Hand-over after the visit to the kit packer

The customer packs creator kits for a large phone maker's shops. Their people film while walking, with one hand, and want steady pictures. They need a folding, hand-held, battery-powered three-axis smartphone gimbal with a built-in fill light, boxed with a mini tripod, a wireless remote, a charging cable and a small pouch for the loose items.

Volume is 60,000 kits a year. The phone maker reopens prices every year and our customer passes that on, so we should aim for 38 euros ex works per kit, with 3 % to give back each year.

What they asked for:
- Phones 55 to 90 mm wide, up to 11 mm thick and up to 280 g. Their usual phone is 150 x 72 x 8 mm and 190 g.
- With the usual phone, travel of at least 135 degrees each way in pan, 80 in tilt and 140 in roll, at 120 degrees a second.
- 7 hours on a charge with the light off.
- The gimbal alone no heavier than 420 g, and folded within 200 x 120 x 60 mm.
- Joystick, zoom and shutter within reach of the thumb that holds it.
- A light that can be dimmed, and changed from warm to cool.
- A 1/4-20 UNC socket underneath, to suit ISO 1222 tripod screws. The mini tripod must carry the gimbal with the heaviest phone.
- USB-C charging that accepts plug bodies up to 12.35 x 6.5 mm.
- Use indoors and outdoors in dry weather. They don't ask for a rain rating.

We have moulding, turning, milling, sheet-metal work and assembly in house, and regular suppliers for castings, forgings, extrusions, pressings, headed parts, springs, rubber, printed prototypes, circuit boards and finishing.

---

**What the phone's weight asks of the motors**

A 280 g phone weighs 2.75 N. Every millimetre between its centre of mass and a motor axis costs 2.75 mN m, held all day. The battery sets the limit. An 18650 cell of 3.6 Ah at 3.7 V stores 13.3 Wh, so 7 hours allow a mean of 1.9 W. A small gimbal motor of 1.9 ohm a phase loses about 1.5 x 0.65² x 1.9 = 1.2 W at its rated 25 mN m. Two motors that hold their rated torque continuously already exceed the budget. The arms must therefore balance the phone, leaving the motors to correct movement.

**Running the tilt axis through the phone**

The simple layout puts the tilt axis parallel to the phone, with the motor behind it. With a drum of 18 mm radius and a phone 8 mm thick, the axis lies 22 mm from the phone's middle: 60 mN m from the heaviest phone, more than the motor's peak. I swing the arms' plane 15 degrees instead. The axis then crosses the phone's plane at about 14 degrees and passes 3 mm ahead of its back, while the drum stays clear of its corner. The axis also rises 19 degrees.

If the usual phone balances, one of 280 g and 11 mm adds (280 x 2.5 - 190 x 1) g mm, or 5 mN m. The phone's centre stands 15 mm to one side of the pan axis, against the weight of the main arm and tilt motor on the other. With the grip held level, the extra 90 g costs pan 13 mN m.

**One motor, three times**

Geared servos would be smaller, but their backlash would show in the picture. At 120 degrees a second, which is 20 rpm, direct drive needs no gearing. One motor at all three joints means 180,000 alike a year, which serves the price.

Its peak is 50 mN m. The heaviest phone, taken as 150 mm long, has an inertia of 0.28 x 0.15²/12 = 0.00053 kg m², and reaches full speed in about 22 ms. Twice that inertia, as an allowance for arms and clamp, takes 44 ms.

The worst bearing load comes at pan with the grip level. Phone and clamp, about 340 g at 120 mm, give 0.4 N m, and the arms add about 0.1. Over bearing centres 7.1 mm apart that is 70 N, against a static rating of 274 N. Each stator sits on a die-cast aluminium base that holds both bearings. The magnets sit in a drawn cup of magnetic stainless steel, which closes their circuit.

**Folding a 249 mm reach**

The clamp's centre stands 249 mm above the foot, so a rigid frame can't meet the 200 mm limit. One hinge between pan link and main arm turns through 110 degrees and lays the clamp beside the grip.

Phone and clamp pull at 104 mm from that hinge: 0.35 N m. Friction alone would need about twice that to hold through the jolts of walking, and every fold would be stiff. I set friction to 0.3 N m with a disc spring of 210 N, and let a sliding latch carry the load when open. The latch's wedge takes up the play. Folded, the arm holds the latch down, and a pin in it locks pan.

**Keeping every phone on the roll axis**

One fixed jaw would shift the phone's centre by 17.5 mm between the narrowest and widest phones. Even with the axis set for the middle width, 8.75 mm x 2.75 N is 24 mN m, nearly all the rated torque. So two racks and a 24-tooth pinion move both jaws together.

Each jaw has two springs of 0.4 mm wire, 47 mm long when free, at 0.31 N/mm each. They grip with 8 N at 55 mm and 19 N at 90 mm. In portrait, two rubber faces at 8 N and a friction of 0.5 hold 8 N, against the phone's 2.75 N. The jolts of walking ask for about twice that weight, 5.5 N. Springs 42 mm long would grip with 5 N and hold only 5 N, so a narrow, heavy phone could slip out and fall; 8 N still holds 5.6 N if the friction is only 0.35. Damping grease on the racks softens the jaws' return.

**Four wires through every joint**

One central driver in the grip would send six phase leads, three each for tilt and roll, through the pan joint and the hinge. I put a driver board at each motor instead, so four wires suffice: supply, ground and a two-wire bus. They run through the hollow shafts, whose 6 mm bore passes a 5.4 x 1.2 mm plug. Travel is limited by stops, so there are no slip rings.

The motor rail is 5.3 V and 2.3 A, enough for two motors at peak and the light. If all three ask for peak, the controller scales them back. The light board sits in the arm behind the phone, with warm and cool LEDs behind an opal diffuser.

**The grip and the kit**

The cell lies in front of a long main board, which carries joystick, keys and zoom on the thumb's side. The charging recess is 13 x 7 mm. A brass nut moulded into the foot takes the tripod.

The mini tripod's legs are 100 mm long and click in only at 65 degrees, where the hub's stops, and not the click, carry them. A click at 36 degrees would invite a narrow stance, which tips at an estimated 5 to 6 degrees, even without a phone. At 65 degrees the line between two feet passes 49 mm from the middle. With the heaviest phone, the centre of mass lies an estimated 270 mm up and 3 mm to one side, so the tripod tips at about 10 degrees. The remote is two moulded halves round a board and a silicone key mat. Its battery and radio aren't in the model yet, and must be added before release.

**Moulding the frame for the price**

Die-cast aluminium arms would be stiffer, but at the same walls they would weigh about twice as much, and need trimming and tapping. Grip, arms, link and clamp are injection moulded in 30 % glass-filled PA6, with walls mostly 1.5 to 2.4 mm thick and draft on the drawn faces. A welded cover closes the main arm to a box, which resists twist. Caps that must flex are unfilled PA6 with snap hooks. Both jaws come from one mould, and one 2 x 6 mm thread-forming screw serves 32 places. The hinge pin and the clamp's rods are headed from wire, and pads are die-cut.

**Assembly from the phone inward**

The clamp is built first and its shaft passed into the lit arm; that arm goes on the main arm, and the pan link on its housing. The long lead is drawn through before the hinge is pinned. Hinge friction is set before the hinge, pan and tilt caps go on. The finished head then drops onto the grip, its lead is plugged in from the open front, and cell, trigger and cover follow. To change the cell, the grip's cover comes off after three screws, with a pull on its pressed peg. The caps over the tilt and roll driver boards prise off, the tilt cap after one screw; the pan board is reached by taking the head off the grip.

**Check against the brief**

- Phone size: met. The jaws close to 55 mm and open to 94, with 11.2 mm under the lip.
- 280 g: not yet shown for the jaws' grip, which at 55 mm holds 5.6 N against 5.5 N with a friction of 0.35; if the pads give less, they or the springs must change. Within the rated torque by calculation for a centred phone; both to be tested. With the grip level, pan has about 12 mN m left, which a phone 4 mm further out uses up.
- Travel: the stops allow 150, 90 and 160 degrees each way; the phone's clearance at the ends is to be tested.
- Speed: met by calculation, 120 degrees a second in about 44 ms at peak torque.
- Running time: 7 hours aren't shown yet. 13.3 Wh at an expected 1.7 W gives 7.8 hours, but the motor rail alone takes 5.3 V x 0.3 A = 1.6 W. Converter loss and the main board must fit in the 0.3 W left, or the draw must come down; to be worked out and tested.
- Mass: met, 378 g against 420 g.
- Folded size: estimated at 175 x 101 x 49 mm; to be measured.
- Thumb reach: to be tried in the hand.
- Light: met, two dimmed channels. It draws about 1 W and shortens the running time.
- Tripod socket and USB-C: met. The 1/4-20 UNC nut has 7.5 mm of thread for a 4.5 mm screw, and the 13 x 7 mm recess takes plug bodies of 12.35 x 6.5 mm.
- Tripod load: 6.5 N with the legs at 65 degrees; load and leg length to be tested before release, on a slope with the heaviest phone.
- Remote: not met yet; its battery and radio must be added.
- Dry use: met with open running gaps of 0.3 to 0.8 mm, which won't keep out rain or sand.
- Price: not costed. Whether the kit meets 38 euros ex works, with 3 % to give back each year, must be worked out before we quote. The common motor, the moulded frame, the shared jaw and the common plastic screw serve it.

Some weak spots stay open. The joints go limp without power, and tilt and roll have no lock when folded; we must ask the customer whether they need one. The moulded arms may let the phone sway at an estimated 16 to 18 Hz, which the control must respect; if it can't, the arms need stiffening.

design.py (build123d, millimetres) builds the pieces and their assembly, and ends with product, the parts list, where each made piece names the folder of its shop programs. Its other words: bodies: what moves as one, the first standing still; joins: how the copies of a body hold; joints: a tree, each at 0 in the pose drawn; stops: copies that meet at the end of a range; couples: gears, screws, belts and cables; springs: their two ends; cables: drawn only; order: each copy with the way it comes from, and how far; show: about six seconds of the product at work; stands: false if it is held, hung or bolted down; beside: lies by the product; carries: the load of its use; yearly: how many are made in a year; spec: the ratings, loads, sizes and flows of such a product; drives: what moves each axis; tools: tool points with their payload. Part 1 of 4:

FILE: design.py
"""A folding three-axis phone gimbal with a fill light, and its tripod, remote, cable and pouch."""

from functools import cache
from math import acos, asin, atan2, copysign, cos, degrees, pi, radians, sin, sqrt, tan

from build123d import *


# ---- Axes
PAN_Z = 128.8  # the pan motor's flange over the floor
SWING = 15  # the arms' plane stands this far off the phone's, so that the tilt axis runs through the phone while its drum stays clear of it
RISE = 19  # of the tilt axis
CENTRE_OUT, CENTRE_Z = 15, 249  # where the tilt and roll axes cross
CENTRE_AHEAD = 3  # of the phone's back: the centre of mass of phone, clamp and roll motor
TILT_REACH = 89.5  # from the tilt motor's flange to the roll axis
HINGE_OUT, HINGE_UP = 31.5, 15.7  # the fold hinge, from the pan axis and the link's underside
PAN_RANGE, TILT_RANGE, ROLL_RANGE = (-150, 150), (-90, 90), (-160, 160)
OVERRUN = 4  # of each axis, past its range to its stop
STOW_PAN, STOW_TILT, STOW_ROLL = -SWING, 17, -110  # the angles at which the gimbal folds

# ---- Mouldings and their screws
WALL, SKIN, DRAFT = 1.6, 1.3, 0.75  # housings; caps and covers; degrees
COVE, SHUT_OFF = 0.8, 3.5  # inside corners of the housings; the lean of a notch's sides, where steel shuts on steel
GAP = 0.4  # between rims that turn on each other
SCREW_D, SCREW_L, SCREW_HEAD_D, SCREW_HEAD_H = 2, 6, 3.6, 0.9  # thread-forming, wafer head
PILOT_D, CLEAR_D, WELL_D, BOSS_D, TUBE_D = 1.6, 2.3, 4.2, 4.2, 6.4
HOOK_W, HOOK_T, BARB, BARB_RISE = 4, 1, 0.55, 0.25  # snap hooks of the caps; the barbs slope, so that a cap can be prised off
HOOK_R, PAN_HOOK_R = 15.7, 16.3  # to a hook's back
HOOK_PLAY = 0.2  # to the rib at each side of a pan cap's hook
GATE_POCKET, GATE_FLAT = (3, 0.9), 0.7  # in a cap's edge, for the vestige of its gate
WIRE_D, WIRE_BEND = 0.7, 4  # the harness: four wires of AWG 28
PLUG_WAY = 6  # the least way for its Pico-EZmate plugs, which are 5.4 x 1.2

# ---- Direct drive, the same at each axis: z runs from the flange's seat toward the output
FLANGE_D, FLANGE_T = 28, 2.2
FLANGE_KEY_Y, FLANGE_KEY_W = 11.4, 2.4  # the notch that clocks a base on its deck
SPIGOT_D, SPIGOT_H = 16, 1.3
SLEEVE_D, SLEEVE_TOP, STATOR_STEP_D, SHOULDER_D = 14, 9.6, 16, 10
BEARING_BORE, BEARING_D, BEARING_W = 8, 12, 3.5  # MR128ZZ, 274 N static
BEARING_Z, BEARING_PRESS, BEARING_SLIP = (-0.5, 6.6), 0.01, 0.01  # the first outer ring is pressed in, the second slides
WAVE_D, WAVE_BORE, WAVE_T, WAVE_H, WAVE_FREE = 11.7, 10, 0.2, 0.8, 1.2  # the preload spring under the second: 12 N
SNAP_WIRE, SNAP_GAP, SNAP_GROOVE_R = 0.8, 2, 0.5  # snap ring DIN 7993 A8
STATOR_D, STACK_Z, STACK_H, TOOTH_W, COIL_END, SLOTS, POLES = 25.2, 3.4, 5, 2.2, 0.9, 12, 14
MAGNET_BORE, MAGNET_D, MAGNET_Z, MAGNET_H = 25.8, 28.2, 2.9, 6
CUP_D, CUP_T, CUP_RIM, CUP_CORNER, OUTPUT_Z = 30.4, 1, 2.8, 1.6, 11.6
SHAFT_HEAD_D, SHAFT_HEAD_H, SHAFT_SEAT_D, SHAFT_BORE, SHAFT_PLAY = 11, 2, 9.2, PLUG_WAY, 0.03  # play: for the inner rings' retaining compound
SENSE_D, SENSE_T = 10, 2  # the encoder's ring magnet, on the journal; it gives 18 mT at the Hall sensors, which are linear to 44
MOUNT_R, MOUNT_START, ROTOR_R = 11.5, 60, 9  # three screws each
LEAD_X, LEAD_PITCH, LEAD_D, LEAD_HOLE, LEAD_SLOT = 10.8, 1.8, 0.6, 0.9, (9.4, 3)  # phase leads; where their slot starts, and its half width
DECK_T, BOARD_T, DRIVER_D, DRIVER_HOLE, DRIVER_NOTCH = 2, 0.8, 31, 11, 14
PLUG_R, PLUG_IN, PLUG_OUT, PLUG_MOUTH, WIRE_UP = 11.3, 120, 240, 2.5, 0.9  # harness plugs: where they sit on a driver board, and where their wires leave
SEAT_R, PEG_R, PEG_L, PEG_HALF, RIB_ARC = 16.5, 15.25, 5, 12, 14  # the room round a motor; the stop peg in it: inner radius, length, half its arc; the arc of a stop rib

# ---- Grip: z, half width, depth to the front and to the back, fullness of each
GRIP_ROWS = [(0, 12.3, 15.7, 14, 2.6, 2.7), (30, 12.8, 15.3, 16, 2.5, 2.8), (60, 13.3, 15, 18, 2.4, 3), (85, 13.7, 14.8, 19, 2.3, 3), (96, 14.2, 14.4, 18.9, 2.2, 2.9),
             (102, 14.9, 14.4, 18.6, 2.1, 2.6), (106, 15.9, 14.8, 18.4, 2, 2.3), (109, 17.4, 15.7, 18.7, 2, 2.1), (112, 19.8, 17.3, 20, 2, 2), (116, 24, 21.2, 23, 2, 2), (122, 31, 29, 29, 2, 2)]
GRIP_WALL, GRIP_FRONT_WALL, GRIP_BORE = 2.4, 3, 32
FOOT_R, FOOT_CUT = 4, 0.3  # the foot's rounding, and what the floor takes off it
FOOT_Z, FOOT_CORNER, FOOT_ROOF = 9.3, 11, 7.8  # the cover's lower seam; the pocket under it
FLARE_Z, COLLAR_Z, SEAM_Z, SEAM_SLOPE = 106, 111, 117.5, 0.14  # the grip sweeps out into the collar's cone; the pan housing's seam falls to the back
NECK_R, NECK_TOP = 17.65, 124.5  # the shell's spigot in the back of the pan housing
APRON_R, APRON_HALF, APRON_Z, APRON_PEG_D, APRON_PEG_Z = 16, 20, 115, 3, 117.9  # the housing's apron in the collar's front, half its arc, and the cover's peg in it
ARROW_W, ARROW_Z, ARROW_DEEP = 8, (113.6, 118.4), 0.25  # on the collar, over the trigger
LIP, LIP_Z = 1.2, (22, 87)  # the step between shell and cover
HOLLOWS, HOLLOW_R, HOLLOW_WAIST, HOLLOW_DEEP = (82.5, 64), 24, 19, 1.5  # for two fingers: radius along the grip, and across it
GRIP_SCREWS, FOOT_SCREW_Z, SCREW_FLOOR = [(-11, 106.5), (11, 106.5)], 13.3, 1.3
HOUSING_SCREWS, HOUSING_SCREW_Y = [(-4.5, 120), (4.5, 120)], 18.4
CELL_D, CELL_L, CELL_Y, CELL_Z = 18.6, 68, -2.35, 18  # protected 18650
CRADLES_FRONT, CRADLES_BACK, RIB = (26, 44, 62, 80), (24, 38), 1.2
CELL_PAD, CELL_PAD_Z = (8, 20, 1), 58
TRIPOD_THREAD, TRIPOD_PITCH = 6.35, 1.27  # 1/4-20 UNC, ISO 1222
NUT_D, NUT_L, NUT_SUNK, NUT_FLANGE_D, NUT_FLANGE_T = 9, 7.5, 0.3, 11, 1.5  # moulded in
NUT_BOSS_D, NUT_SEAT_D, SOLE_T, SOLE_INSET, FOOT_WALL = 15, 12, 1, 3.1, 3.8  # boss and rim are the hard seat for a tripod

# ---- Main board and controls: x and z in the grip
MAIN_Y, MAIN_T, MAIN_HALF, MAIN_Z = 7.6, 1, 9.3, (43, 124)
MAIN_SCREWS = [(-7.1, 76), (7.1, 76), (-6.8, 112), (6.8, 112)]
MAIN_BUS_PLUG, MAIN_CELL_PLUG = (0, 112.2), (5.6, 93.5)  # both on its front, in reach while the cover is off
USB_Z, USB_HALF, USB_EDGE, USB_LOW = 96, 5.6, -13.3, 4.1  # USB-C socket
USB_MOUTH, USB_Y, USB_ROOM = -13.6, 6, (13, 7)  # room for the largest plug of the USB Type-C standard, 12.35 x 6.5
KEYS, KEY_D, KEY_SEAT, KEY_TOP = [(-4.6, 86), (4.6, 86), (0, 75.6)], 6.6, 15.5, 20.1  # mode, shutter, light
STICK_Z, STICK_HOLE, STICK_PIVOT, STICK_SWING, STICK_CAP = 100, 9, 2, 8, (11, 11.7)
ZOOM_Z, ZOOM_TRAVEL, ZOOM_SEAT, ZOOM_KNOB, ZOOM_LEVER_H = 66.5, 1.5, 14.6, (6, 3.6), 6.6
LAMP_Z, LAMP_PITCH, LAMP_D = 109, 2.8, 1.6  # three indicators
TRIGGER_Z, TRIGGER_W, TRIGGER_H, TRIGGER_SEAT, TRIGGER_FACE = 104, 9.8, 18, -9.5, -16
TRIGGER_HOOK, TRIGGER_SWEEP = 0.9, 2.8  # its face rises to its lower end, and with the grip to its upper
TRIGGER_RIBS, TRIGGER_RIB_PITCH = 7, 1.1
TRIGGER_SPRING = dict(wire=0.3, outer=4.8, active_coils=6, free_length=14, fitted_length=9)
POWER_Z, POWER_D, POWER_SWITCH = 121.6, 6, (10.2, 121.6)
TACT_W, TACT_H, TACT_BODY_H, TACT_BUTTON_D, TACT_SPAN, TACT_PITCH, CLICK = 6, 5, 3.5, 3.5, 9, 4.5, 0.7  # long travel, which takes up the keys' tolerances
SIDE_SWITCH = (3.4, 4.5, 3.3)

# ---- Pan housing, pan link and fold hinge
HOUSING_R, HOUSING_WIDEST, HOUSING_TAPER, HOUSING_TOP_R, HOUSING_BORE_R = 20.5, 135.3, 0.06, 18.7, 17.3
LINK_R, LINK_H, LINK_HALF, LINK_BLEND, LINK_CAP_R, LINK_LEDGE = 19, 11.3, 11, 8, 17.7, 3.6
CHEEK_R, CHEEK_ANGLE, CHEEK_GAP = 7, 49, 7.45  # gap: half the fork's width at its root
PANEL_R, PANEL_L, PANEL_Y, PANEL_T = 5.3, 11, 9.9, 1  # the hinge caps
PIN_D, PIN_L, PIN_HEAD_D, PIN_HEAD_Y, PIN_THREAD, PIN_SCREW_L = 4, 18.4, 7, 9.5, 2.5, 5  # the pin ends short of its screw's head, so that the screw sets the friction
PIN_AF, PIN_PRESS = 6, 0.04  # a hexagon under its head is pressed through the front cheek, and bears on the barrel
PIN_BORE = (2.05, 8.5, 6.5)  # drill, its depth, the tap's depth
BARREL_R, BARREL_HALF, HUB_R = 6.8, 7.2, 4
BRIDGE_R = 3  # the tube round the pin that joins the barrel's lugs
WASHER_AF, WASHER_BORE, WASHER_T = 8, 4.1, 1.5  # a hexagon, which slides in the rear cheek and cannot turn
DISC_D, DISC_T, DISC_H, DISC_SET = 8, 0.4, 0.6, 0.15  # disc spring DIN 2093 A8; pressed this far it gives 210 N, and the hinge 0.3 N m
STOP_ANGLES, CATCH_ANGLE, STOP_R = (172, 213), 323, (5, 5.25)  # round the pin: the stop bar's two faces, the latch's, and the bar's inner edges
LATCH_BOLT, LATCH_T, LATCH_TRAVEL, LATCH_TAKE_UP, LATCH_KNOB, LATCH_KNOB_R = (4.7, 10.6), 4, 2.5, 0.6, 6.2, 3.2
LATCH_TAIL, LATCH_END = 5.7, 9.3  # of the bolt in the far cheek: where it starts along the cheek, and its end
LOCK_D, LOCK_L, LOCK_START, LOCK_Y, LOCK_DROP = 1.5, 14, 6.6, -5.3, 0.3  # the pan lock: a pin in the latch, which the folded arm's barrel holds down in a notch of the housing
LOCK_NOTCH = (1.8, 2.2)  # wide, deep
LATCH_SPRING = dict(wire=0.25, outer=2.4, active_coils=8, free_length=9.6, fitted_length=6.6)

# ---- Main arm, in the tilt motor's frame: x runs down the arm
ARM_HEAD_R, ARM_HALF, ARM_BLEND, ARM_BACK, ARM_FACE = 18.1, 7.15, 25, -8.2, 2.8
ARM_OUTSIDE = [(-25, ARM_BACK), (46.5, ARM_BACK, 118), (86, 17.4)]
ARM_INSIDE = [(-25, ARM_FACE), (19.5, ARM_FACE, 6), (47, 10, 200), (86.5, 27.9)]
ARM_EDGE, ARM_RIM, ARM_WALL, ARM_CAP_END, ARM_COVER_END, ARM_SLOT = 0.8, 1.2, 2.4, 26, 65, 2.6
ARM_SCREW = (21.5, -5.7)  # of the tilt cap: x, and z of the head's seat
ARM_LINE_X, ARM_LINE_IN, ARM_LINE_W, ARM_LINE_DEEP = (22.5, 66), 1.7, 0.5, 0.25  # a line along each edge of the inner face
TAB_X, TAB_T, TAB_W, TAB_TOP = 19.2, 2.6, 4.4, 9.5  # the tab under the drum

# ---- Lit arm, in the roll motor's frame: x runs along the arm, z toward the phone
ROLL_R, LIT_HALF, LIT_BLEND, LIT_T, LIT_RIM, LIT_WALL, LIT_EDGE = 18, 11, 16, 6, 1.5, 2.1, 0.9  # LIT_T: half the thickness
DRUM_R, DRUM_END, DRUM_BORE_R, FLARE = 18, -68.5, 16.4, (9, 6)  # the arm's root spreads by this radius and length
WINDOW_X, DOME_R, DOME_H, ROOF_Z = (-57, -22.6), 13, 1.4, -4
DRUM_SCREWS, TONGUE_HALF, TONGUE_Z = [(-7.4, -1.6), (7.4, -1.6)], 3, (4.6, 6)  # y and z at the arm's root
CAP_HOOK_X, CAP_HOOK_Y, CAP_LEDGE = -20.2, 7.3, 1.5
LIGHT_X, LIGHT_HALF, LIGHT_Z = (-56, -24.4), 8.2, -0.6
LIGHT_SCREWS, LIGHT_PLUGS = [(-52.6, -4.6), (-27.8, 4.6)], [(-50.5, 3.2), (-30, -3.2)]

# ---- Clamp: y runs along the rods, z from its back toward the phone
CLAMP_W, CLAMP_H, CLAMP_T, LID_T, CLAMP_WALL, PAD_T = 42, 40, 9.2, 1.5, 1.5, 1
PHONE_L, PHONE_W, PHONE_T, PHONE_CORNER = 150, 72, 8, 10
PHONE_RANGE, PHONE_MOST_T, JAW_SPARE = (55, 90), 11, 2  # each jaw opens this much further, to let the widest phone past its lip
ROD_D, ROD_HEAD_D, ROD_HEAD_H, ROD_Z, ROD_DEEP = 2.5, 4.2, 1, 3.7, 6.5
UPPER_RODS, LOWER_RODS = 34.5, 25
ROD_PRESS = 0.015  # of a rod's knurled tip in its jaw
JAW_LOW, JAW_HIGH, JAW_CORNER, JAW_DEEP, JAW_NOSE, JAW_NOTCH = -3, 7.3, 7, 23.9, 31, (19.5, 4.5, 2)  # y from the phone's edge
MODULE, PINION_TEETH, PRESSURE_ANGLE, BACKLASH = 0.8, 24, 20, 0.12  # a pinion and two racks make the jaws move as one
GEAR_Z, PINION_BOSS_D, RACK_BACK, RACK_TEETH, FORK_T = (5.9, 7.5), 13.6, 11.6, range(-5, 5), 1
RAMP_L, RAMP_H = 1.6, 0.8  # under a rack's leading edges
GREASE_POCKET, GREASE_POCKETS, GREASE_PITCH = (5, 1, 0.3), 3, 4  # in a rack's plate: long, wide, deep
DIMPLE_D, DIMPLE_DEEP = 1.3, 0.5  # in the pinion, for its gate's vestige
SLEEVE_LAP = 0.8  # of the sleeve round the roll rotor, into the lit arm
LID_SCREWS, LID_WELL = [(x, y) for y in (14.6, -14.6) for x in (-5.6, 5.6)], 2
SENSOR_HALF, SENSOR_Y, SENSOR_Z, SENSOR_PLUG = 8.9, (7, 18.1), 4.6, (0, 10)

# ---- Tripod
TRIPOD_HUB, TRIPOD_COLLAR, TRIPOD_PLATE = (24.7, 43, 54), (17.5, 61.3), (24, 69.4, 73.5)  # diameter, heights
STEM_D, STEM_FOOT, STEM_GROOVE, STEM_COLLAR_D, STEM_COLLAR_H = 8, 51.3, (7, 3.2), 10.5, 2.4  # the platform swivels on it; the knob's tip runs in the groove
STUD_PROUD = 4.5  # 1/4-20 UNC, ISO 1222
KNOB_Z, KNOB_D, KNOB_L, KNOB_THREAD, KNOB_PITCH = 57.4, 6.5, 6, 3, 0.5
BUSH_D, BUSH_L, BUSH_FACE = 4.6, 3.5, 8.3  # the knob's brass thread, moulded in
LEG_ANGLE, LEG_SPLAY = 200, 65  # from the knob to the first leg; the spread at which the legs click in, against their stops
LEG_W, LEG_TIP_W, LEG_IN, LEG_OUT, LEG_CROWN, LEG_TAPER = 13.8, 13.4, -1.6, 2.2, 14, (18, 2.4)  # faces: from the pivot; taper: its length and fall
LEG_SHOULDER, LEG_PAD_START, LEG_PAD_T = 7.4, 9.5, 0.8
CRANK_W, CRANK_LEAN, CRANK_KNEE, CRANK_HEEL = 7, 14, (-4, 0.1), -4.6  # a leg's neck: the lean of its inner face, and where its outer and inner faces turn
LEG_PIVOT_R, KNUCKLE_R, KNUCKLE_FLAT, TRUNNION_D, TRUNNION_END, FORK_WALL = 7.8, 2.3, 2, 3, 5.1, 1.6
BRAKE_T, BRAKE_SQUEEZE, BRAKE_HOLE, KEEPER_D, KEEPER_T = 3, 0.4, 4.5, 21.2, 1.2  # a rubber star presses on the knuckles, and one of hard strip holds them in

# ---- Remote: y is its length, z points out of its face
REMOTE_W, REMOTE_L, REMOTE_T, REMOTE_CORNER, REMOTE_WALL, REMOTE_EDGE, REMOTE_SEAM = 30, 70, 12, 8.5, 1.4, 1.3, 0.3
REMOTE_BAND = 2.8  # from the seam to a second line round the back
RING_Y, RING_D, CENTRE_KEY_D, REMOTE_KEY_D, REMOTE_LAMP_Y = 11, 19, 10.4, 7, 25
REMOTE_KEYS = [(0, -6), (-5.2, -15.7), (5.2, -15.7)]
REMOTE_SCREWS, REMOTE_BOARD_Z, REMOTE_SCREW_Z, MAT_Z = [(x, y) for x in (-8.6, 8.6) for y in (-27, 27)], -0.3, -1.5, 3.6

# ---- Pouch and charging cable
POUCH_W, POUCH_H, POUCH_T, POUCH_HEM, POUCH_SEAM = 58, 110, 14, 19, 0.5
LEAD_CABLE_D, HANK_L, HANK_W, HANK_BEND, HANK_WAIST_Z = 3.5, 68, 21, 8, 7  # bend: its left end lies this far back, behind the plug
USB_GRIP, USB_RELIEF, USB_LEAN, USB_C_L = (12, 13.6, 6, 1.8), (4.4, 3.5), 32, 15  # length, width, thickness, corner; diameter, length

# ---- Worked out
LINK_Z = PAN_Z + OUTPUT_Z
SHAFT_END = BEARING_Z[0] - SNAP_WIRE - SENSE_T
FOLD = CATCH_ANGLE - STOP_ANGLES[1]  # the lit arm then hangs along the grip, and the clamp lies beside it
HINGE_SCREW_Y = BARREL_HALF + WASHER_T + DISC_H - DISC_SET
PHONE_Z = CLAMP_T + PAD_T
JAW_THROAT = PHONE_Z + PHONE_MOST_T + 0.2
CROSS_Z = OUTPUT_Z + PHONE_Z - CENTRE_AHEAD
JAW_SHUT, JAW_OPEN = (PHONE_RANGE[0] - PHONE_W) / 2, (PHONE_RANGE[1] - PHONE_W) / 2 + JAW_SPARE
PINION_R = MODULE * PINION_TEETH / 2
PINION_GATE = polar(PINION_BOSS_D / 2 + 1.1, 90 - 180 / PINION_TEETH)  # under a tooth that never meshes
CLAMP_INSIDE = CLAMP_H / 2 - CLAMP_WALL
SEAT_TOP = GEAR_Z[0] - 0.2  # of the clamp's guides and seats, under the racks
RACK_FRONT = CLAMP_INSIDE - JAW_OPEN - 0.5  # of a rack's plate
ROD_L = PHONE_RANGE[0] / 2 + JAW_LOW + ROD_DEEP + CLAMP_INSIDE - ROD_HEAD_H - FORK_T
ROD_Y = PHONE_W / 2 + JAW_LOW + ROD_DEEP - ROD_L  # of a head's underside
JAW_SPRING = dict(wire=0.4, outer=3.5, active_coils=27, free_length=47, fitted_length=round(CLAMP_INSIDE - ROD_Y - FORK_T, 2))
LEG_RANGE = (0, LEG_SPLAY)
LEG_PIVOT_Z = TRIPOD_HUB[1] + TRUNNION_D / 2
LEG_L = (LEG_PIVOT_Z + (LEG_IN - LEG_PAD_T) * sin(radians(LEG_SPLAY))) / cos(radians(LEG_SPLAY))
STUD_BLANK = TRIPOD_THREAD - 0.65 * TRIPOD_PITCH  # before its thread is rolled
BRAKE_Z = LEG_PIVOT_Z + KNUCKLE_FLAT - BRAKE_SQUEEZE
USB_REST = (USB_GRIP[1] / 2 - USB_GRIP[3]) * sin(radians(USB_LEAN)) + (USB_GRIP[2] / 2 - USB_GRIP[3]) * cos(radians(USB_LEAN)) + USB_GRIP[3]
OBLIQUE = degrees(asin(cos(radians(RISE)) * sin(radians(SWING))))  # between the tilt axis and the phone
LEAN = degrees(atan2(sin(radians(RISE)), cos(radians(RISE)) * cos(radians(SWING))))  # between the lit arm and the phone's length

# ---- Frames
LINK = Pos(0, 0, LINK_Z) * Rot(0, 0, SWING)
CHEEK_IN_LINK = Pos(-HINGE_OUT, 0, HINGE_UP) * Rot(0, CHEEK_ANGLE, 0)  # on the hinge pin, x down the cheek
CHEEK = LINK * CHEEK_IN_LINK
ARM = Rot(0, 0, SWING) * Pos(CENTRE_OUT, 0, CENTRE_Z) * Rot(0, 90 - RISE, 0) * Pos(0, 0, -TILT_REACH)
CENTRE = (ARM * Pos(0, 0, TILT_REACH)).position
HEAD = Pos(CENTRE) * Rot(-90, 0, 0) * Rot(0, 0, -LEAN) * Pos(0, 0, -CROSS_Z)
CLAMP = HEAD * Pos(0, 0, OUTPUT_Z) * Rot(0, 0, 180 + LEAN)
DRUM = Pos(0, 0, CROSS_Z) * Rot(0, 90 - OBLIQUE, 0) * Pos(0, 0, -TILT_REACH)  # the tilt rotor in the lit arm
IN_DRUM, ARM_IN_HEAD = DRUM.inverse(), HEAD.inverse() * ARM
HINGE_IN_ARM = (ARM.inverse() * CHEEK).position
PAN_CLOCK, TILT_CLOCK, CLAMP_CLOCK, PIN_CLOCK = Rot(0, 0, 30), Rot(0, 0, 180), Rot(0, 0, -90), Rot(0, 0, 30)
STATORS = [Pos(0, 0, PAN_Z) * PAN_CLOCK, ARM * TILT_CLOCK, HEAD]
ROTORS = [LINK * Pos(0, 0, -OUTPUT_Z), HEAD * DRUM, CLAMP * Pos(0, 0, -OUTPUT_Z) * CLAMP_CLOCK]
LOCK = Pos(0, LOCK_Y, -LOCK_DROP) * Rot(0, 90, 0)  # in the cheek, z along the pan lock's pin
TRIPOD = Pos(-74, -79, 0) * Rot(0, 0, 272)
REMOTE = Pos(97, -153, REMOTE_L / 2) * Rot(0, 0, 2) * Rot(90, 0, 0)
POUCH = Pos(103, 34, 0) * Rot(0, 0, 2)
HANK = Pos(56, -248, 0) * Rot(0, 0, 20)


# ---- Sketches and plain features

def polar(r, angle):
    return r * cos(radians(angle)), r * sin(radians(angle))


def outline(*corners):
    """A face in the XY plane through corners (x, y) or (x, y, radius)."""
    points, turns, edges = [Vector(*c[:2]) for c in corners], [], []
    for k, (corner, p) in enumerate(zip(corners, points)):
        if len(corner) < 3:
            turns.append((p, p))
            continue
        a, b = (points[k - 1] - p).normalized(), (points[(k + 1) % len(points)] - p).normalized()
        half, r = radians(a.get_angle(b)) / 2, abs(corner[2])
        turns.append((p + a * (r / tan(half)), p + b * (r / tan(half))))
        edges.append(Edge.make_three_point_arc(turns[-1][0], p + (a + b).normalized() * (r / sin(half) - r), turns[-1][1]))
    edges += [Edge.make_line(a[1], b[0]) for a, b in zip(turns, turns[1:] + turns[:1]) if (a[1] - b[0]).length > 1e-6]
    return Face(Wire.combine(edges)[0])


def oblong(x0, x1, y0, y1, r=0):
    return outline(*[(x, y, r) if r else (x, y) for x, y in ((x0, y0), (x1, y0), (x1, y1), (x0, y1))])


def centred(w, h, r=0, x=0, y=0):
    return oblong(x - w / 2, x + w / 2, y - h / 2, y + h / 2, r)


def sector(inner, outer, start, end):
    arcs = [Edge.make_three_point_arc(*[polar(r, angle) for angle in (start, (start + end) / 2, end)]) for r in (inner, outer)]
    return Face(Wire([arcs[0], Edge.make_line(polar(inner, end), polar(outer, end)), arcs[1], Edge.make_line(polar(outer, start), polar(inner, start))]))


def keyhole(r, half, blend, end, inset=0, flare=None):
    """A disc with a strip that runs out along x to end; flare (radius, length) spreads the strip's end."""
    r, half, blend, way = r - inset, half - inset, blend + inset, copysign(1, end)
    x = sqrt((r + blend) ** 2 - (half + blend) ** 2)
    hub, edges, tips = Vector(way * x, half + blend), [], []
    for side in (1, -1):
        flip = lambda v: Vector(v.X, side * v.Y)
        touch, root = hub * (r / (r + blend)), Vector(way * x, half)
        edges.append(Edge.make_three_point_arc(flip(touch), flip(hub + ((touch + root) / 2 - hub).normalized() * blend), flip(root)))
        straight = Vector(end - way * (flare[1] if flare else 0), half)
        edges.append(Edge.make_line(flip(root), flip(straight)))
        tips.append(flip(Vector(end, half + flare[0] - sqrt(flare[0] ** 2 - flare[1] ** 2)) if flare else straight))
        if flare:
            edges.append(Edge.make_tangent_arc(flip(straight), (way, 0), tips[-1]))
    edges += [Edge.make_line(*tips), Edge.make_three_point_arc(touch, (-way * r, 0), Vector(touch.X, -touch.Y))]
    return Face(Wire.combine(edges)[0])


def prism(face, z0, z1, draft=0):
    """A face raised from z0 to z1, slimmer toward z1 by the draft."""
    face, way = face.moved(Pos(0, 0, z0)), Vector(0, 0, z1 - z0)
    if not draft:
        return Solid.extrude(face, way)
    solid = Solid.extrude_taper(face, face.normal_at() * way.length, draft)
    return solid if (solid.center().Z - z0) * way.Z > 0 else solid.mirror(Plane.XY.offset(z0))


def slab(x0, x1, y0, y1, z0, z1, draft=0):
    if not draft:
        return prism(oblong(x0, x1, y0, y1), z0, z1)
    lean = abs(z1 - z0) * tan(radians(draft))
    return Solid.make_loft([Pos(0, 0, z) * oblong(x0 + t, x1 - t, y0 + t, y1 - t).outer_wire() for z, t in ((z0, 0), (z1, lean))], ruled=True)


def curved_rib(inner, outer, start, end, z0, z1, draft=0.55):
    """A part of a ring, slimmer toward z1 by the draft."""
    lean = abs(z1 - z0) * tan(radians(draft))
    return Solid.make_loft([Pos(0, 0, z) * sector(inner + t, outer - t, start + degrees(t / inner), end - degrees(t / inner)).outer_wire() for z, t in ((z0, 0), (z1, lean))], ruled=True)


def spun(*corners):
    """A section (r, z) turned about z."""
    return Solid.revolve(Rot(0, 0, 45) * (Plane.XZ * outline(*corners)), 360, Axis.Z)


def post(d, z0, z1, draft=0, at=(0, 0)):
    """Round, d across at z0, slimmer toward z1 by the draft (wider, if that is negative)."""
    return Pos(*at) * spun((0, z0), (d / 2, z0), (d / 2 - abs(z1 - z0) * tan(radians(draft)), z1), (0, z1))


def ring(inner, outer, z0, z1):
    return spun((inner / 2, z0), (outer / 2, z0), (outer / 2, z1), (inner / 2, z1))


def across(face, y0, y1, draft=0):
    """A face drawn in x and z, raised along y."""
    return Plane.XZ * prism(face, -y0, -y1, draft)


def peg(d, y0, y1, draft=0, at=(0, 0)):
    """A post along y, at (x, z)."""
    return Plane.XZ * post(d, -y0, -y1, draft, at)


def sideways(face, x0, x1):
    """A face drawn in y and z, raised along x."""
    return Plane.YZ * prism(face, x0, x1)


def cut(*tools):
    add(list(tools), mode=Mode.SUBTRACT)


def keep(tool):
    add(tool, mode=Mode.INTERSECT)


def oval(z, half, front, back, front_n, back_n):
    """A section of the grip: two half superellipses, widest at y = 0."""
    points, ways = [], []
    for k in range(3, 27):
        c, s = polar(1, 15 * k)
        depth, n = (back, back_n) if s > 0 else (front, front_n)
        size = (abs(c) ** n + abs(s) ** n) ** (-1 / n)
        points.append(Vector(half * c * size, depth * s * size, z))
        ways.append(Vector(-copysign(abs(s) ** (n - 1), s) / depth, copysign(abs(c) ** (n - 1), c) / half).normalized() * (half + depth) * 0.14)
    return Wire([Edge.make_spline(points, ways, periodic=True, parameters=list(range(25)), scale=False)])


def row_at(rows, z):
    """The row at height z, on a curve through the rows that never overshoots them."""
    rates = [[(v - u) / (b[0] - a[0]) for u, v in zip(a, b)] for a, b in zip(rows, rows[1:])]
    slopes = [rates[0], *([2 * p * q / (p + q) if p * q > 0 else 0 for p, q in zip(a, b)] for a, b in zip(rates, rates[1:])), rates[-1]]
    k = max([0, *(i for i, row in enumerate(rows[:-1]) if row[0] <= z)])
    h = rows[k + 1][0] - rows[k][0]
    t = (z - rows[k][0]) / h
    return [(1 + 2 * t) * (1 - t) ** 2 * a + t * (1 - t) ** 2 * h * p + t * t * (3 - 2 * t) * b + t * t * (t - 1) * h * q
            for a, b, p, q in zip(rows[k], rows[k + 1], slopes[k], slopes[k + 1])]


def lofted(rows, heights):
    return Solid.make_loft([oval(*row_at(rows, z)) for z in heights])


def hook(back, root, catch):
    """A snap hook at +x that runs from a cap at z = root and bears at z = catch."""
    way = copysign(1, catch - root)
    crest, tip = catch + BARB_RISE * way, catch + 1.7 * way
    section = outline((back - HOOK_T - 0.1, root), (back, root), (back, catch), (back + BARB, crest), (back + BARB, crest + 0.3 * way), (back - 0.2, tip), (back - HOOK_T + 0.1, tip))
    return across(section, -HOOK_W, HOOK_W) & slab(0, 30, -HOOK_W / 2, HOOK_W / 2, root, tip, DRAFT)


def mount_points():
    return [polar(MOUNT_R, MOUNT_START + 120 * k) for k in range(3)]


def rotor_points():
    return [polar(ROTOR_R, 120 * k) for k in range(3)]


def deck_holes(hooked=True):
    """Through the deck that carries a motor: its spigot, its screws, and a window for its leads and the cap's hook."""
    low, high = -DECK_T - 0.2, 0.2
    return [post(SPIGOT_D + 0.1, low, high), *[post(CLEAR_D, low, high, at=p) for p in mount_points()],
            slab(LEAD_SLOT[0], HOOK_R + 0.05 if hooked else DRIVER_NOTCH, -LEAD_SLOT[1], LEAD_SLOT[1], low, high)]


def deck_key():
    """Enters the notch in a motor's flange, and lines its holes and leads up with the deck's."""
    half = FLANGE_KEY_W / 2 - 0.05
    return slab(-half, half, FLANGE_KEY_Y + 0.6, FLANGE_D / 2, -0.2, FLANGE_T - 0.4, 3)


def stop_peg(bore_r, root, tip):
    """Runs between a rotor cup and the bore round it."""
    return curved_rib(PEG_R, bore_r - 0.25, -PEG_HALF, PEG_HALF, root, tip)


def stop_ribs(span, inner, outer, top):
    """On a deck, where a peg at angle 0 meets them past each end of its range; behind a wide range they are one block."""
    low, high = span[0] - OVERRUN - PEG_HALF, span[1] + OVERRUN + PEG_HALF
    arcs = [(high, low + 360)] if high - low >= 360 - 2 * RIB_ARC else [(high, high + RIB_ARC), (low - RIB_ARC, low)]
    return [curved_rib(inner, outer, *arc, -0.2, top) for arc in arcs]


def coil_spring(sizes):
    with BuildPart() as spring:
        add(ring(sizes["outer"] - 2 * sizes["wire"], sizes["outer"], 0, sizes["fitted_length"]))
    return spring.part


def bare_board(shape, holes, thickness=BOARD_T):
    with BuildPart() as board:
        extrude(shape, amount=thickness, dir=(0, 0, 1))
        cut(*[post(d, -1, 2, at=(x, y)) for x, y, d in holes])
    return board.part


# ---- Direct drive

def make_motor_base():
    tight, loose = (BEARING_D - BEARING_PRESS) / 2, (BEARING_D + BEARING_SLIP) / 2
    low, high = BEARING_Z[0] + BEARING_W, BEARING_Z[1] - WAVE_H  # the shoulder's two faces
    with BuildPart() as base:
        revolve(Plane.XZ * outline(
            (tight + 0.3, -SPIGOT_H), (SPIGOT_D / 2 - 0.3, -SPIGOT_H), (SPIGOT_D / 2, 0.3 - SPIGOT_H), (SPIGOT_D / 2, 0), (FLANGE_D / 2, 0),
            (FLANGE_D / 2, FLANGE_T), (STATOR_STEP_D / 2, FLANGE_T), (STATOR_STEP_D / 2, STACK_Z), (SLEEVE_D / 2, STACK_Z),
            (SLEEVE_D / 2, SLEEVE_TOP - 0.3), (SLEEVE_D / 2 - 0.3, SLEEVE_TOP), (loose + 0.3, SLEEVE_TOP), (loose, SLEEVE_TOP - 0.3), (loose, high),
            (SHOULDER_D / 2, high), (SHOULDER_D / 2, low), (tight, low), (tight, 0.3 - SPIGOT_H)), Axis.Z)
        with Locations(*[(x, y, FLANGE_T) for x, y in mount_points()]):
            Hole(1, FLANGE_T + 1)  # M2
        extrude(oblong(LEAD_SLOT[0], FLANGE_D, -LEAD_SLOT[1], LEAD_SLOT[1], 1), amount=FLANGE_T, dir=(0, 0, 1), mode=Mode.SUBTRACT)  # for the leads
        extrude(oblong(-FLANGE_KEY_W / 2, FLANGE_KEY_W / 2, FLANGE_KEY_Y, FLANGE_D, 0.6), amount=FLANGE_T, dir=(0, 0, 1), mode=Mode.SUBTRACT)
    return base.part


def make_rotor_cup():
    inner, floor = CUP_D / 2 - CUP_T, OUTPUT_Z - CUP_T
    with BuildPart() as cup:
        revolve(Plane.XZ * outline((SHAFT_SEAT_D / 2, floor), (inner, floor, CUP_CORNER), (inner, CUP_RIM), (CUP_D / 2, CUP_RIM),
                                   (CUP_D / 2, OUTPUT_Z, CUP_CORNER + CUP_T), (SHAFT_SEAT_D / 2, OUTPUT_Z)), Axis.Z)
        with Locations(*[(x, y, OUTPUT_Z) for x, y in rotor_points()]):
            Hole(CLEAR_D / 2, 2 * CUP_T)
    return cup.part


def shaft_section():
    """The motor shaft's outside as (r, z), from its small end to its head."""
    journal, seat, head = (BEARING_BORE - SHAFT_PLAY) / 2, SHAFT_SEAT_D / 2 - 0.03, SHAFT_HEAD_D / 2
    shoulder, top = BEARING_Z[1] + BEARING_W, OUTPUT_Z + SHAFT_HEAD_H
    return [(journal - 0.3, SHAFT_END), (journal, SHAFT_END + 0.3), (journal, shoulder), (seat - 0.1, shoulder), (seat, shoulder + 0.1), (seat, OUTPUT_Z),
            (head, OUTPUT_Z), (head, top - 0.4), (head - 0.4, top)]


def make_motor_shaft():
    bore, top = SHAFT_BORE / 2, OUTPUT_Z + SHAFT_HEAD_H
    with BuildPart() as shaft:  # both mouths are eased for the harness
        revolve(Plane.XZ * outline(*shaft_section(), (bore + 0.5, top), (bore, top - 0.5), (bore, SHAFT_END + 0.3), (bore + 0.3, SHAFT_END)), Axis.Z)
        with Locations((0, 0, BEARING_Z[0] - SNAP_WIRE / 2)):
            Torus((BEARING_BORE - SNAP_WIRE) / 2 + SNAP_GROOVE_R, SNAP_GROOVE_R, mode=Mode.SUBTRACT)
    return shaft.part


def make_stator_core():
    with BuildPart() as core:
        with BuildSketch(Plane.XY.offset(STACK_Z)):
            Circle(STATOR_D / 2)
            Circle(STATOR_D / 2 - 0.8, mode=Mode.SUBTRACT)
            with PolarLocations(STATOR_D / 2, SLOTS):
                Rectangle(3, 1.4, mode=Mode.SUBTRACT)
            with PolarLocations(9.8, SLOTS, 180 / SLOTS):  # the motor screws end between the coils
                Rectangle(4.6, TOOTH_W)
            Circle(SLEEVE_D / 2 + 1.2)
            Circle(SLEEVE_D / 2 + 0.025, mode=Mode.SUBTRACT)
        extrude(amount=STACK_H)
    return core.part


def make_stator_winding():
    middle, low = STACK_Z + STACK_H / 2, STACK_Z - COIL_END
    with BuildPart() as winding:
        with PolarLocations(0, SLOTS, 180 / SLOTS):
            add(sideways(centred(3.9, STACK_H + 2 * COIL_END, 1, y=middle), 8.4, 11.6) - sideways(centred(TOOTH_W, STACK_H, y=middle), 8, 12))
        add(ring(17, 19, low + 0.1, low + 0.7))  # the links from coil to coil
        add(slab(LEAD_X - 1.5, LEAD_X + 0.4, -LEAD_PITCH - 0.4, LEAD_PITCH + 0.4, low - 0.15, low + 0.5))
        add([post(LEAD_D, -DECK_T - BOARD_T - 0.5, low, at=(LEAD_X, k * LEAD_PITCH)) for k in (-1, 0, 1)])
    return winding.part


def make_rotor_magnets():
    with BuildPart() as magnets:
        with BuildSketch(Plane.XY.offset(MAGNET_Z)):
            Circle(MAGNET_D / 2)
            Circle(MAGNET_BORE / 2, mode=Mode.SUBTRACT)
            with PolarLocations(MAGNET_BORE / 2, POLES):
                Rectangle(0.8, 0.8, mode=Mode.SUBTRACT)
        extrude(amount=MAGNET_H)
    return magnets.part


def make_bearing_inner():
    with BuildPart() as inner:
        add(ring(BEARING_BORE, BEARING_BORE + 1.4, 0, BEARING_W))
    return inner.part


def make_bearing_outer():
    r, shield = BEARING_D / 2, BEARING_BORE / 2 + 0.72
    with BuildPart() as outer:
        revolve(Plane.XZ * outline((shield, 0.2), (r - 0.65, 0.2), (r - 0.65, 0), (r, 0, 0.15), (r, BEARING_W, 0.15), (r - 0.65, BEARING_W),
                                   (r - 0.65, BEARING_W - 0.2), (shield, BEARING_W - 0.2)), Axis.Z)
    return outer.part


def make_wave_washer():
    """At its free height; shoulder and outer ring press it to WAVE_H."""
    wave = (WAVE_FREE - WAVE_T) / 2
    rims = [Edge.make_spline([(*polar(d / 2, angle), wave + wave * cos(radians(3 * angle))) for angle in range(0, 360, 10)], periodic=True) for d in (WAVE_BORE, WAVE_D)]
    with BuildPart() as washer:
        extrude(Face.make_surface_from_curves(*rims), amount=WAVE_T, dir=(0, 0, 1))
    return washer.part


def make_snap_ring():
    gap = 2 * degrees(asin(SNAP_GAP / BEARING_BORE))
    with BuildPart() as snap:
        Torus(BEARING_BORE / 2, SNAP_WIRE / 2, major_angle=360 - gap, align=None)
    return snap.part


def make_encoder_magnet():
    with BuildPart() as magnet:
        add(ring(BEARING_BORE, SENSE_D, 0, SENSE_T))
    return magnet.part


def driver_outline():
    """Seen from its parts' side; the notch clears the cap's hook."""
    return (Face(Wire.make_circle(DRIVER_D / 2)) - oblong(DRIVER_NOTCH, DRIVER_D, -2.8, 2.8, 0.8)).face()


def driver_holes():
    return [(0, 0, DRIVER_HOLE), *[(x, y, 2.2) for x, y in mount_points()], *[(LEAD_X, k * LEAD_PITCH, LEAD_HOLE) for k in (-1, 0, 1)]]


def make_driver_board():
    return bare_board(driver_outline(), driver_holes())


def cross_recess(z, size, deep):
    return [Rot(0, 0, turn) * across(outline((-size / 2, z + 0.1), (-size / 8, z - deep), (size / 8, z - deep), (size / 2, z + 0.1)), -size / 9, size / 9) for turn in (0, 90)]


def make_shell_screw():
    with BuildPart() as screw:
        revolve(Plane.XZ * outline((0, -SCREW_L), (SCREW_D / 2 - 0.3, -SCREW_L), (SCREW_D / 2, 0.5 - SCREW_L), (SCREW_D / 2, 0), (SCREW_HEAD_D / 2, 0),
                                   (SCREW_HEAD_D / 2, SCREW_HEAD_H, 0.4), (0, SCREW_HEAD_H)), Axis.Z)
        cut(*cross_recess(SCREW_HEAD_H, 2, 0.8))
    return screw.part


def make_board_screw():
    """ISO 7045 M2 x 5"""
    with BuildPart() as screw:
        revolve(Plane.XZ * outline((0, -5), (0.75, -5), (1, -4.75), (1, 0), (2, 0), (2, 1.6, 0.9), (0, 1.6)), Axis.Z)
        cut(*cross_recess(1.6, 2.1, 1.1))
    return screw.part


# ---- Handle

@cache
def grip_body(wall=0.0):
    """The grip's skin, or what lies a share of its wall further in; that runs on up through the spigot."""
    if not wall:
        body = lofted(GRIP_ROWS, [-FOOT_CUT, *range(8, 96, 8), 94, 99, *range(103, 116, 3), 118, 122])
        return body.fillet(FOOT_R, body.edges().group_by(Axis.Z)[0])
    front, r = wall * GRIP_FRONT_WALL / GRIP_WALL, GRIP_BORE / 2 + (GRIP_WALL - wall) * 0.6
    rows = [(z or -2, half - wall, ahead - (front if z < 90 else wall), back - wall, *full) for z, half, ahead, back, *full in GRIP_ROWS if z <= FLARE_Z]
    return lofted([*rows, (114, r - 0.2, r - 0.9, r, 2, 2), (119, r, r, r, 2, 2), (NECK_TOP + 4, r, r, r, 2, 2)], range(-2, 129, 5))


def housing_radius(z):
    return HOUSING_R - (HOUSING_WIDEST - z) * HOUSING_TAPER


def under_seam(lift=0.0):
    return sideways(outline((-30, 90), (30, 90), (30, SEAM_Z + lift - 30 * SEAM_SLOPE), (-30, SEAM_Z + lift + 30 * SEAM_SLOPE)), -30, 30)


@cache
def grip_blank():
    """Grip, collar and spigot as one solid; the collar's lower edge is where the grip's sweep runs out of its cone."""
    high = SEAM_Z + 6
    with BuildPart() as neck:
        add(post(2 * NECK_R, COLLAR_Z + 3.3, NECK_TOP + 1, DRAFT))
        keep(sideways(outline((-30, 100), (30, 100), (30, NECK_TOP - 1), (0, NECK_TOP), (-30, NECK_TOP - 1)), -30, 30))
    with BuildPart() as blank:
        add(grip_body())
        keep(spun((0, 0), (25, 0), (25, FLARE_Z - 2), (housing_radius(FLARE_Z), FLARE_Z), (housing_radius(high), high), (0, high)))
        keep(under_seam() + slab(-30, 30, -30, 30, -1, 100))
        add(neck.part)
    return blank.part


def cover_side(play=0.0):
    """All that the grip cover's seam cuts off the grip."""
    rise = 15 * tan(radians(SHUT_OFF))
    return sideways(outline((-30, FOOT_Z - rise + play), (-play, FOOT_Z + rise + play, FOOT_CORNER), (-play, 140), (-30, 140)), -30, 30)


def over_floor(lift=0.0):
    return sideways(outline((-30, FOOT_Z - 0.2 + lift), (30, FOOT_Z + 1.8 + lift), (30, 140), (-30, 140)), -30, 30)


@cache
def grip_room():
    return grip_body(GRIP_WALL) & over_floor()


def cradle(z, y0, y1):
    """A rib across the grip that is hollowed to the cell."""
    return across(centred(40, RIB - 0.2, y=z), y0, y1, -0.6) - Pos(0, CELL_Y) * post(CELL_D + 0.1, z - 2, z + 2)


def power_notch():
    low, deep = SEAM_Z + 1.05, MAIN_Y + MAIN_T
    return sideways(outline((-1, low - (deep + 1) * tan(radians(SHUT_OFF))), (deep, low), (deep, 140), (-1, 140)), 10, 40)


def usb_notch():
    """For the socket and its board; wider outside the socket's mouth, and deeper inside, where the shield's legs come through."""
    low, high, back, (long, wide) = USB_Z - USB_HALF - 0.4, USB_Z + USB_HALF + 0.4, MAIN_Y + MAIN_T, USB_ROOM
    deep = USB_Y + wide / 2
    mouth = long / 2 + (deep + 1) * tan(radians(SHUT_OFF))
    return (across(oblong(USB_MOUTH - 1, -9, low, high), -1, back + 0.2, 1) + across(oblong(USB_EDGE + 1.2, -9.2, low + 0.3, high - 0.3), back, back + 1.3, 1)
            + (Pos(0, 0, USB_Z) * sideways(outline((-1, -mouth), (deep, -long / 2), (deep, long / 2), (-1, mouth)), -40, 0) & across(oblong(-50, USB_MOUTH + 0.1, 80, 110), -1, deep + 1, 0.55)))


def foot_well():
    return peg(WELL_D, SCREW_FLOOR, 25, -DRAFT, (0, FOOT_SCREW_Z))


def sole_outline(inset):
    _, half, front, back, *full = GRIP_ROWS[0]
    return Face(oval(0, half - inset, front - inset, back - inset, *full))


@cache
def foot_pocket():
    """Cored from below round the tripod nut's boss and its four ribs, and closed by the sole."""
    _, half, front, back, *full = GRIP_ROWS[0]
    with BuildPart() as pocket:
        loft([Face(oval(z, half - t, front - t, back - t, *full)) for z, t in ((-1, FOOT_WALL - 0.1), (FOOT_ROOF, FOOT_WALL + 0.1))], ruled=True)
        add(prism(sole_outline(SOLE_INSET), -1, SOLE_T))
        cut(post(NUT_SEAT_D, 0, 2 * SOLE_T, -DRAFT), post(NUT_BOSS_D, SOLE_T, FOOT_ROOF + 1, -DRAFT), slab(-RIB / 2, RIB / 2, -20, 20, SOLE_T, 10, -0.6), slab(-20, 20, -RIB, RIB, SOLE_T, 10, -0.6))
        add(post(NUT_D, -0.5, NUT_SUNK))
    return pocket.part

def flange_rooms():
    """Behind the keys and the slider."""
    return [*[peg(KEY_D + 2.2, KEY_SEAT, 11, -DRAFT, p) for p in KEYS], across(centred(ZOOM_KNOB[0] + 6 * ZOOM_TRAVEL + 1.4, 6.4, 1, y=ZOOM_Z), ZOOM_SEAT, 11, -DRAFT)]


def nut_pin():
    """The pin that holds the tripod nut in the mould leaves a hollow over it."""
    return post(TRIPOD_THREAD, 0, NUT_SUNK + NUT_L + 0.4)


def make_grip_shell():
    back, wall, inside = MAIN_Y + MAIN_T, 21, row_at(GRIP_ROWS, FOOT_Z + FOOT_CORNER)[1] - GRIP_WALL + 0.1
    with BuildPart() as fittings:
        add([peg(BOSS_D + 0.2, 0, wall, -DRAFT, p) for p in GRIP_SCREWS])
        add([across(oblong(*sorted((x, 2 * x)), z - 1.7, z + 1.7), 0, wall, -DRAFT) for x, z in GRIP_SCREWS])
        add([peg(BOSS_D, back, wall, -DRAFT, p) for p in MAIN_SCREWS])
        add([peg(BOSS_D, HOUSING_SCREW_Y - SCREW_L - 0.4, wall, -DRAFT, p) for p in HOUSING_SCREWS])
        add(peg(TUBE_D, 0, wall, -DRAFT, (0, FOOT_SCREW_Z)))
        add(across(oblong(-1.5, 1.5, FOOT_Z, FOOT_SCREW_Z - 2.5), 0, wall, -DRAFT))
        add([cradle(z, 0.5, wall) for z in CRADLES_BACK])
        add([across(centred(6, RIB - 0.2, x=x, y=MAIN_Z[0] + 6), back, wall, -0.6) for x in (-10, 10)])  # the board's lower end rests here
        add(across(centred(19, 9.6, 4.7, y=KEYS[0][1]), KEY_SEAT, wall, -DRAFT))  # seats of keys, slider and light guide
        add(peg(KEY_D + 2.4, KEY_SEAT, wall, -DRAFT, KEYS[2]))
        add(across(centred(15, 7, 1, y=ZOOM_Z), ZOOM_SEAT, wall, -DRAFT))
        add(across(centred(10, 4, 1, y=LAMP_Z), KEY_SEAT, wall, -DRAFT))
    with BuildPart() as shell:
        add(grip_blank())
        cut(cover_side() - (grip_body(GRIP_WALL / 2 + 0.1) & slab(-30, 30, -LIP, 1, *LIP_Z)))
        cut(grip_room() - fittings.part)
        cut(across(oblong(-inside, inside, 0, FOOT_Z + FOOT_CORNER + 1), 0, -wall, -DRAFT) & over_floor())
        cut(foot_pocket(), usb_notch(), power_notch(), foot_well(), peg(CLEAR_D, -1, 2, at=(0, FOOT_SCREW_Z)))
        cut(Pos(0, 0, NUT_SUNK) * spun((0, 0), *nut_section(), (0, NUT_L)), nut_pin())
        cut(*[peg(PILOT_D, -1, 7, at=p) for p in GRIP_SCREWS], *[peg(PILOT_D, back - 1, MAIN_Y + SCREW_L + 0.5, at=p) for p in MAIN_SCREWS])
        cut(*[peg(PILOT_D, 10, wall, at=p) for p in HOUSING_SCREWS])
        cut(*[peg(KEY_D + 0.3, KEY_SEAT - 1, wall, DRAFT / 2, p) for p in KEYS], peg(STICK_HOLE, 14, wall, at=(0, STICK_Z)))
        cut(across(centred(ZOOM_KNOB[0] + 2 * ZOOM_TRAVEL + 0.3, ZOOM_KNOB[1] + 0.3, 1, y=ZOOM_Z), ZOOM_SEAT - 1, wall))
        cut(*flange_rooms())
        cut(*[peg(LAMP_D, KEY_SEAT - 1, wall, at=(k * LAMP_PITCH, LAMP_Z)) for k in (-1, 0, 1)])
    return shell.part


def grip_wells():
    return [peg(WELL_D, -SCREW_FLOOR, -20, -DRAFT, p) for p in GRIP_SCREWS]


def trigger_outline(more=0.0):
    return centred(TRIGGER_W + 2 * more, TRIGGER_H + 2 * more, TRIGGER_W / 2 + more)


def apron_pocket():
    """In the collar's front."""
    half = (NECK_R + 0.2) * sin(radians(APRON_HALF)) + 0.2
    return across(oblong(-half, half, APRON_Z - 0.2, 130), -20, -10, -DRAFT) & post(2 * NECK_R + 0.3, 100, 131)


def make_grip_cover():
    wall, play, r = -20, 0.1, APRON_PEG_D / 2
    hollow = Solid.make_torus(HOLLOW_WAIST + HOLLOW_R, HOLLOW_R)
    with BuildPart() as fittings:
        add([peg(TUBE_D, 0, wall, -DRAFT, p) for p in GRIP_SCREWS])
        add([cradle(z, CELL_Y - 1, wall) for z in CRADLES_FRONT])
        for z, way in ((CELL_Z - 0.75, -1), (CELL_Z + CELL_L + 0.75, 1)):  # a braced rib at each end of the cell
            add([across(centred(12, RIB - 0.2, y=z), -4, wall, -0.6), across(centred(RIB - 0.2, 4, y=z + 2 * way), -5, wall, -0.6)])
        add(across(Pos(0, TRIGGER_Z) * trigger_outline(1.4), TRIGGER_SEAT, wall, -DRAFT))
    with BuildPart() as cover:
        add(grip_blank())
        keep(cover_side(play) + [peg(TUBE_D - 2, 0, -1, at=p) for p in GRIP_SCREWS])
        cut(grip_body(GRIP_WALL) - fittings.part, slab(-25, 25, -25, 25, 100, 135) - under_seam(), apron_pocket())
        add(Plane.XZ * Pos(0, APRON_PEG_Z) * spun((0, NECK_R + 0.6), (r, NECK_R + 0.6), (r, APRON_R), (r - 0.4, APRON_R - 0.8), (0, APRON_R - 0.8)))
        low, high = ARROW_Z
        cut(across(outline((-ARROW_W / 2, low), (ARROW_W / 2, low), (0, high)), wall - 2, -18)
            - spun((0, low - 1), *[(housing_radius(z) - ARROW_DEEP, z) for z in (low - 1, high + 1)], (0, high + 1)))
        cut(grip_body(GRIP_WALL / 2) & slab(-30, 30, -LIP - 0.15, 1, LIP_Z[0] - 0.2, LIP_Z[1] + 0.2))
        add(across(oblong(USB_MOUTH, USB_MOUTH + 1.4, USB_Z - USB_HALF - 0.2, USB_Z + USB_HALF + 0.2), -0.5, USB_LOW, 1.2))  # closes the socket's notch
        add(peg(BOSS_D + 0.2, 0, -14, -DRAFT, (0, FOOT_SCREW_Z)))
        with Locations(*[Pos(0, HOLLOW_DEEP + HOLLOW_WAIST - row_at(GRIP_ROWS, z)[2], z) * Rot(0, 0, 90) for z in HOLLOWS]):
            cut(hollow)
        cut(across(Pos(0, TRIGGER_Z) * trigger_outline(0.2), TRIGGER_SEAT + 1, wall, 0.6), *grip_wells())
        cut(*[peg(CLEAR_D, 1, -2, at=p) for p in GRIP_SCREWS], peg(PILOT_D, 1, -6, at=(0, FOOT_SCREW_Z)))
    return cover.part


def make_sole():
    with BuildPart() as sole:
        extrude(sole_outline(SOLE_INSET + 0.1), amount=SOLE_T, dir=(0, 0, 1))
        Cylinder(NUT_SEAT_D / 2 + 0.2, 4 * SOLE_T, mode=Mode.SUBTRACT)
    return sole.part


def nut_section():
    """The tripod nut's outside as (r, z), from its mouth to its flange."""
    r, flange = NUT_D / 2, NUT_FLANGE_D / 2
    return [(r, 0), (r, NUT_L - NUT_FLANGE_T), (flange, NUT_L - NUT_FLANGE_T), (flange, NUT_L)]


def make_tripod_nut():
    with BuildPart() as nut:  # 1/4-20 UNC; the knurl outside takes the torque, the buried flange the pull
        revolve(Plane.XZ * outline((TRIPOD_THREAD / 2, 0), *nut_section(), (TRIPOD_THREAD / 2, NUT_L)), Axis.Z)
    return nut.part


def make_battery():
    with BuildPart() as cell:
        revolve(Plane.XZ * outline((0, 0), (CELL_D / 2, 0, 0.8), (CELL_D / 2, CELL_L, 0.8), (0, CELL_L)), Axis.Z)
    return cell.part


def make_battery_pad():
    with BuildPart() as pad:
        extrude(centred(*CELL_PAD[:2], 1), amount=CELL_PAD[2], dir=(0, 0, 1))
    return pad.part


def main_outline():
    """Seen from the back, where the keys are: x is the grip's -x, y its z."""
    low, high = MAIN_Z
    waist, (usb0, usb1) = GRIP_SCREWS[0][1], (USB_Z - USB_HALF, USB_Z + USB_HALF)
    corners = [(-MAIN_HALF, low, 2), (MAIN_HALF, low, 2), (MAIN_HALF, 84, 1), (10.6, 88, 1), (10.6, waist - 5, 0.6), (8.5, waist - 3, 1), (8.5, waist + 3, 1), (10.6, waist + 5, 1),
               (11.9, 117, 1), (11.9, high, 1), (-11, high, 1), (-11, waist + 6, 1), (-8.5, waist + 3, 1), (-8.5, usb1 + 1.5, 0.6), (-10, usb1, 0.6), (USB_EDGE, usb1, 0.5),
               (USB_EDGE, usb0, 0.5), (-MAIN_HALF, usb0, 1)]
    return outline(*[(-x, z, r) for x, z, r in corners])


def main_holes():
    return [(-x, z, 2.2) for x, z in MAIN_SCREWS]


def make_main_board():
    return bare_board(main_outline(), main_holes(), MAIN_T)


def make_tact_switch():
    side, pin = TACT_W / 2, TACT_SPAN / 2
    leg = outline((side - 0.3, 1), (side - 0.3, 1.3), (side + 0.7, 1.3), (side + 0.7, 0.3), (pin, 0.3), (pin, 0), (side + 0.4, 0), (side + 0.4, 1))
    with BuildPart() as switch:
        Box(TACT_W, TACT_W, TACT_BODY_H, align=(Align.CENTER, Align.CENTER, Align.MIN))
        cut(post(TACT_BUTTON_D + 0.2, TACT_BODY_H - 0.8 - CLICK, TACT_H))
        with PolarLocations(0, 2):
            add([across(leg, y - 0.35, y + 0.35) for y in (-TACT_PITCH / 2, TACT_PITCH / 2)])
    return switch.part


def make_tact_button():
    with BuildPart() as button:
        add(post(TACT_BUTTON_D, TACT_BODY_H - 0.8, TACT_H))
    return button.part


def make_side_switch():
    x, y, h = SIDE_SWITCH
    with BuildPart() as switch:
        add(slab(-x / 2, x / 2, -y / 2, y / 2, 0, h))
        cut(slab(x / 2 - 1 - CLICK, x, -1.1, 1.1, h / 2 - 0.7, h / 2 + 0.7))
    return switch.part


def make_side_button():
    x, _, h = SIDE_SWITCH
    with BuildPart() as button:
        add(slab(x / 2 - 1, x / 2 + 0.9, -1, 1, h / 2 - 0.6, h / 2 + 0.6))
    return button.part


def make_joystick():
    with BuildPart() as stick:
        add(prism(centred(10, 10, 1), 0, 3.6))
        with Locations((0, 0, STICK_PIVOT)):
            Sphere(1.65, mode=Mode.SUBTRACT)
        cut(post(2.35, STICK_PIVOT, 4, -STICK_SWING))
    return stick.part


def make_joystick_lever():
    with BuildPart() as lever:
        with Locations((0, 0, STICK_PIVOT)):
            Sphere(1.6)
        add(post(2.3, STICK_PIVOT, 10))
    return lever.part


def make_joystick_cap():
    r, under = STICK_CAP[0] / 2, STICK_CAP[1]
    with BuildPart() as cap:  # z from the board; it stretches by a tenth over the lever
        revolve(Plane.XZ * outline((0, 10), (1.03, 10), (1.03, 6.4), (1.4, 6), (2.4, 6), (2.5, under), (r, under), (r - 0.1, under + 1.9, 0.6), (r - 1.5, under + 1.9, 1),
                                   (2, under + 1.3, 4), (0, under + 1.3)), Axis.Z)
    return cap.part


def make_zoom_switch():
    with BuildPart() as switch:  # springs back to the middle
        add(slab(-4.5, 4.5, -1.8, 1.8, 0, 3))
        cut(slab(-0.8 - ZOOM_TRAVEL, 0.8 + ZOOM_TRAVEL, -0.85, 0.85, 1, 4))
    return switch.part


def make_zoom_lever():
    with BuildPart() as lever:
        add(slab(-0.8, 0.8, -0.8, 0.8, 1, ZOOM_LEVER_H))
    return lever.part


def make_zoom_slider():
    seat, (w, h) = ZOOM_SEAT - MAIN_Y - MAIN_T - 0.1, ZOOM_KNOB
    with BuildPart() as slider:  # z from the board
        add(prism(centred(w + 4 * ZOOM_TRAVEL + 1, h + 2.4, 1), seat - 1, seat))
        add(prism(centred(w, h, 1), seat, seat + 4.6, 0.6))
        with GridLocations(1.7, 0, 3, 1):
            add(slab(-0.4, 0.4, -1.2, 1.2, seat + 4.5, seat + 5))  # ridges for the thumb
        cut(slab(-0.78, 0.78, -0.78, 0.78, 0, ZOOM_LEVER_H))  # lies between the lever's top and the shell
    return slider.part


def make_key():
    seat, top, r = KEY_SEAT - MAIN_Y - MAIN_T, KEY_TOP - MAIN_Y - MAIN_T, KEY_D / 2
    with BuildPart() as key:  # z from the board
        revolve(Plane.XZ * outline((0, TACT_H), (1, TACT_H), (1.1, top - SKIN), (r - 1.2, top - SKIN), (r - 1.1, seat - 1), (r + 0.7, seat - 1), (r + 0.7, seat),
                                   (r, seat), (r - 0.08, top, 0.7), (0, top)), Axis.Z)
    return key.part
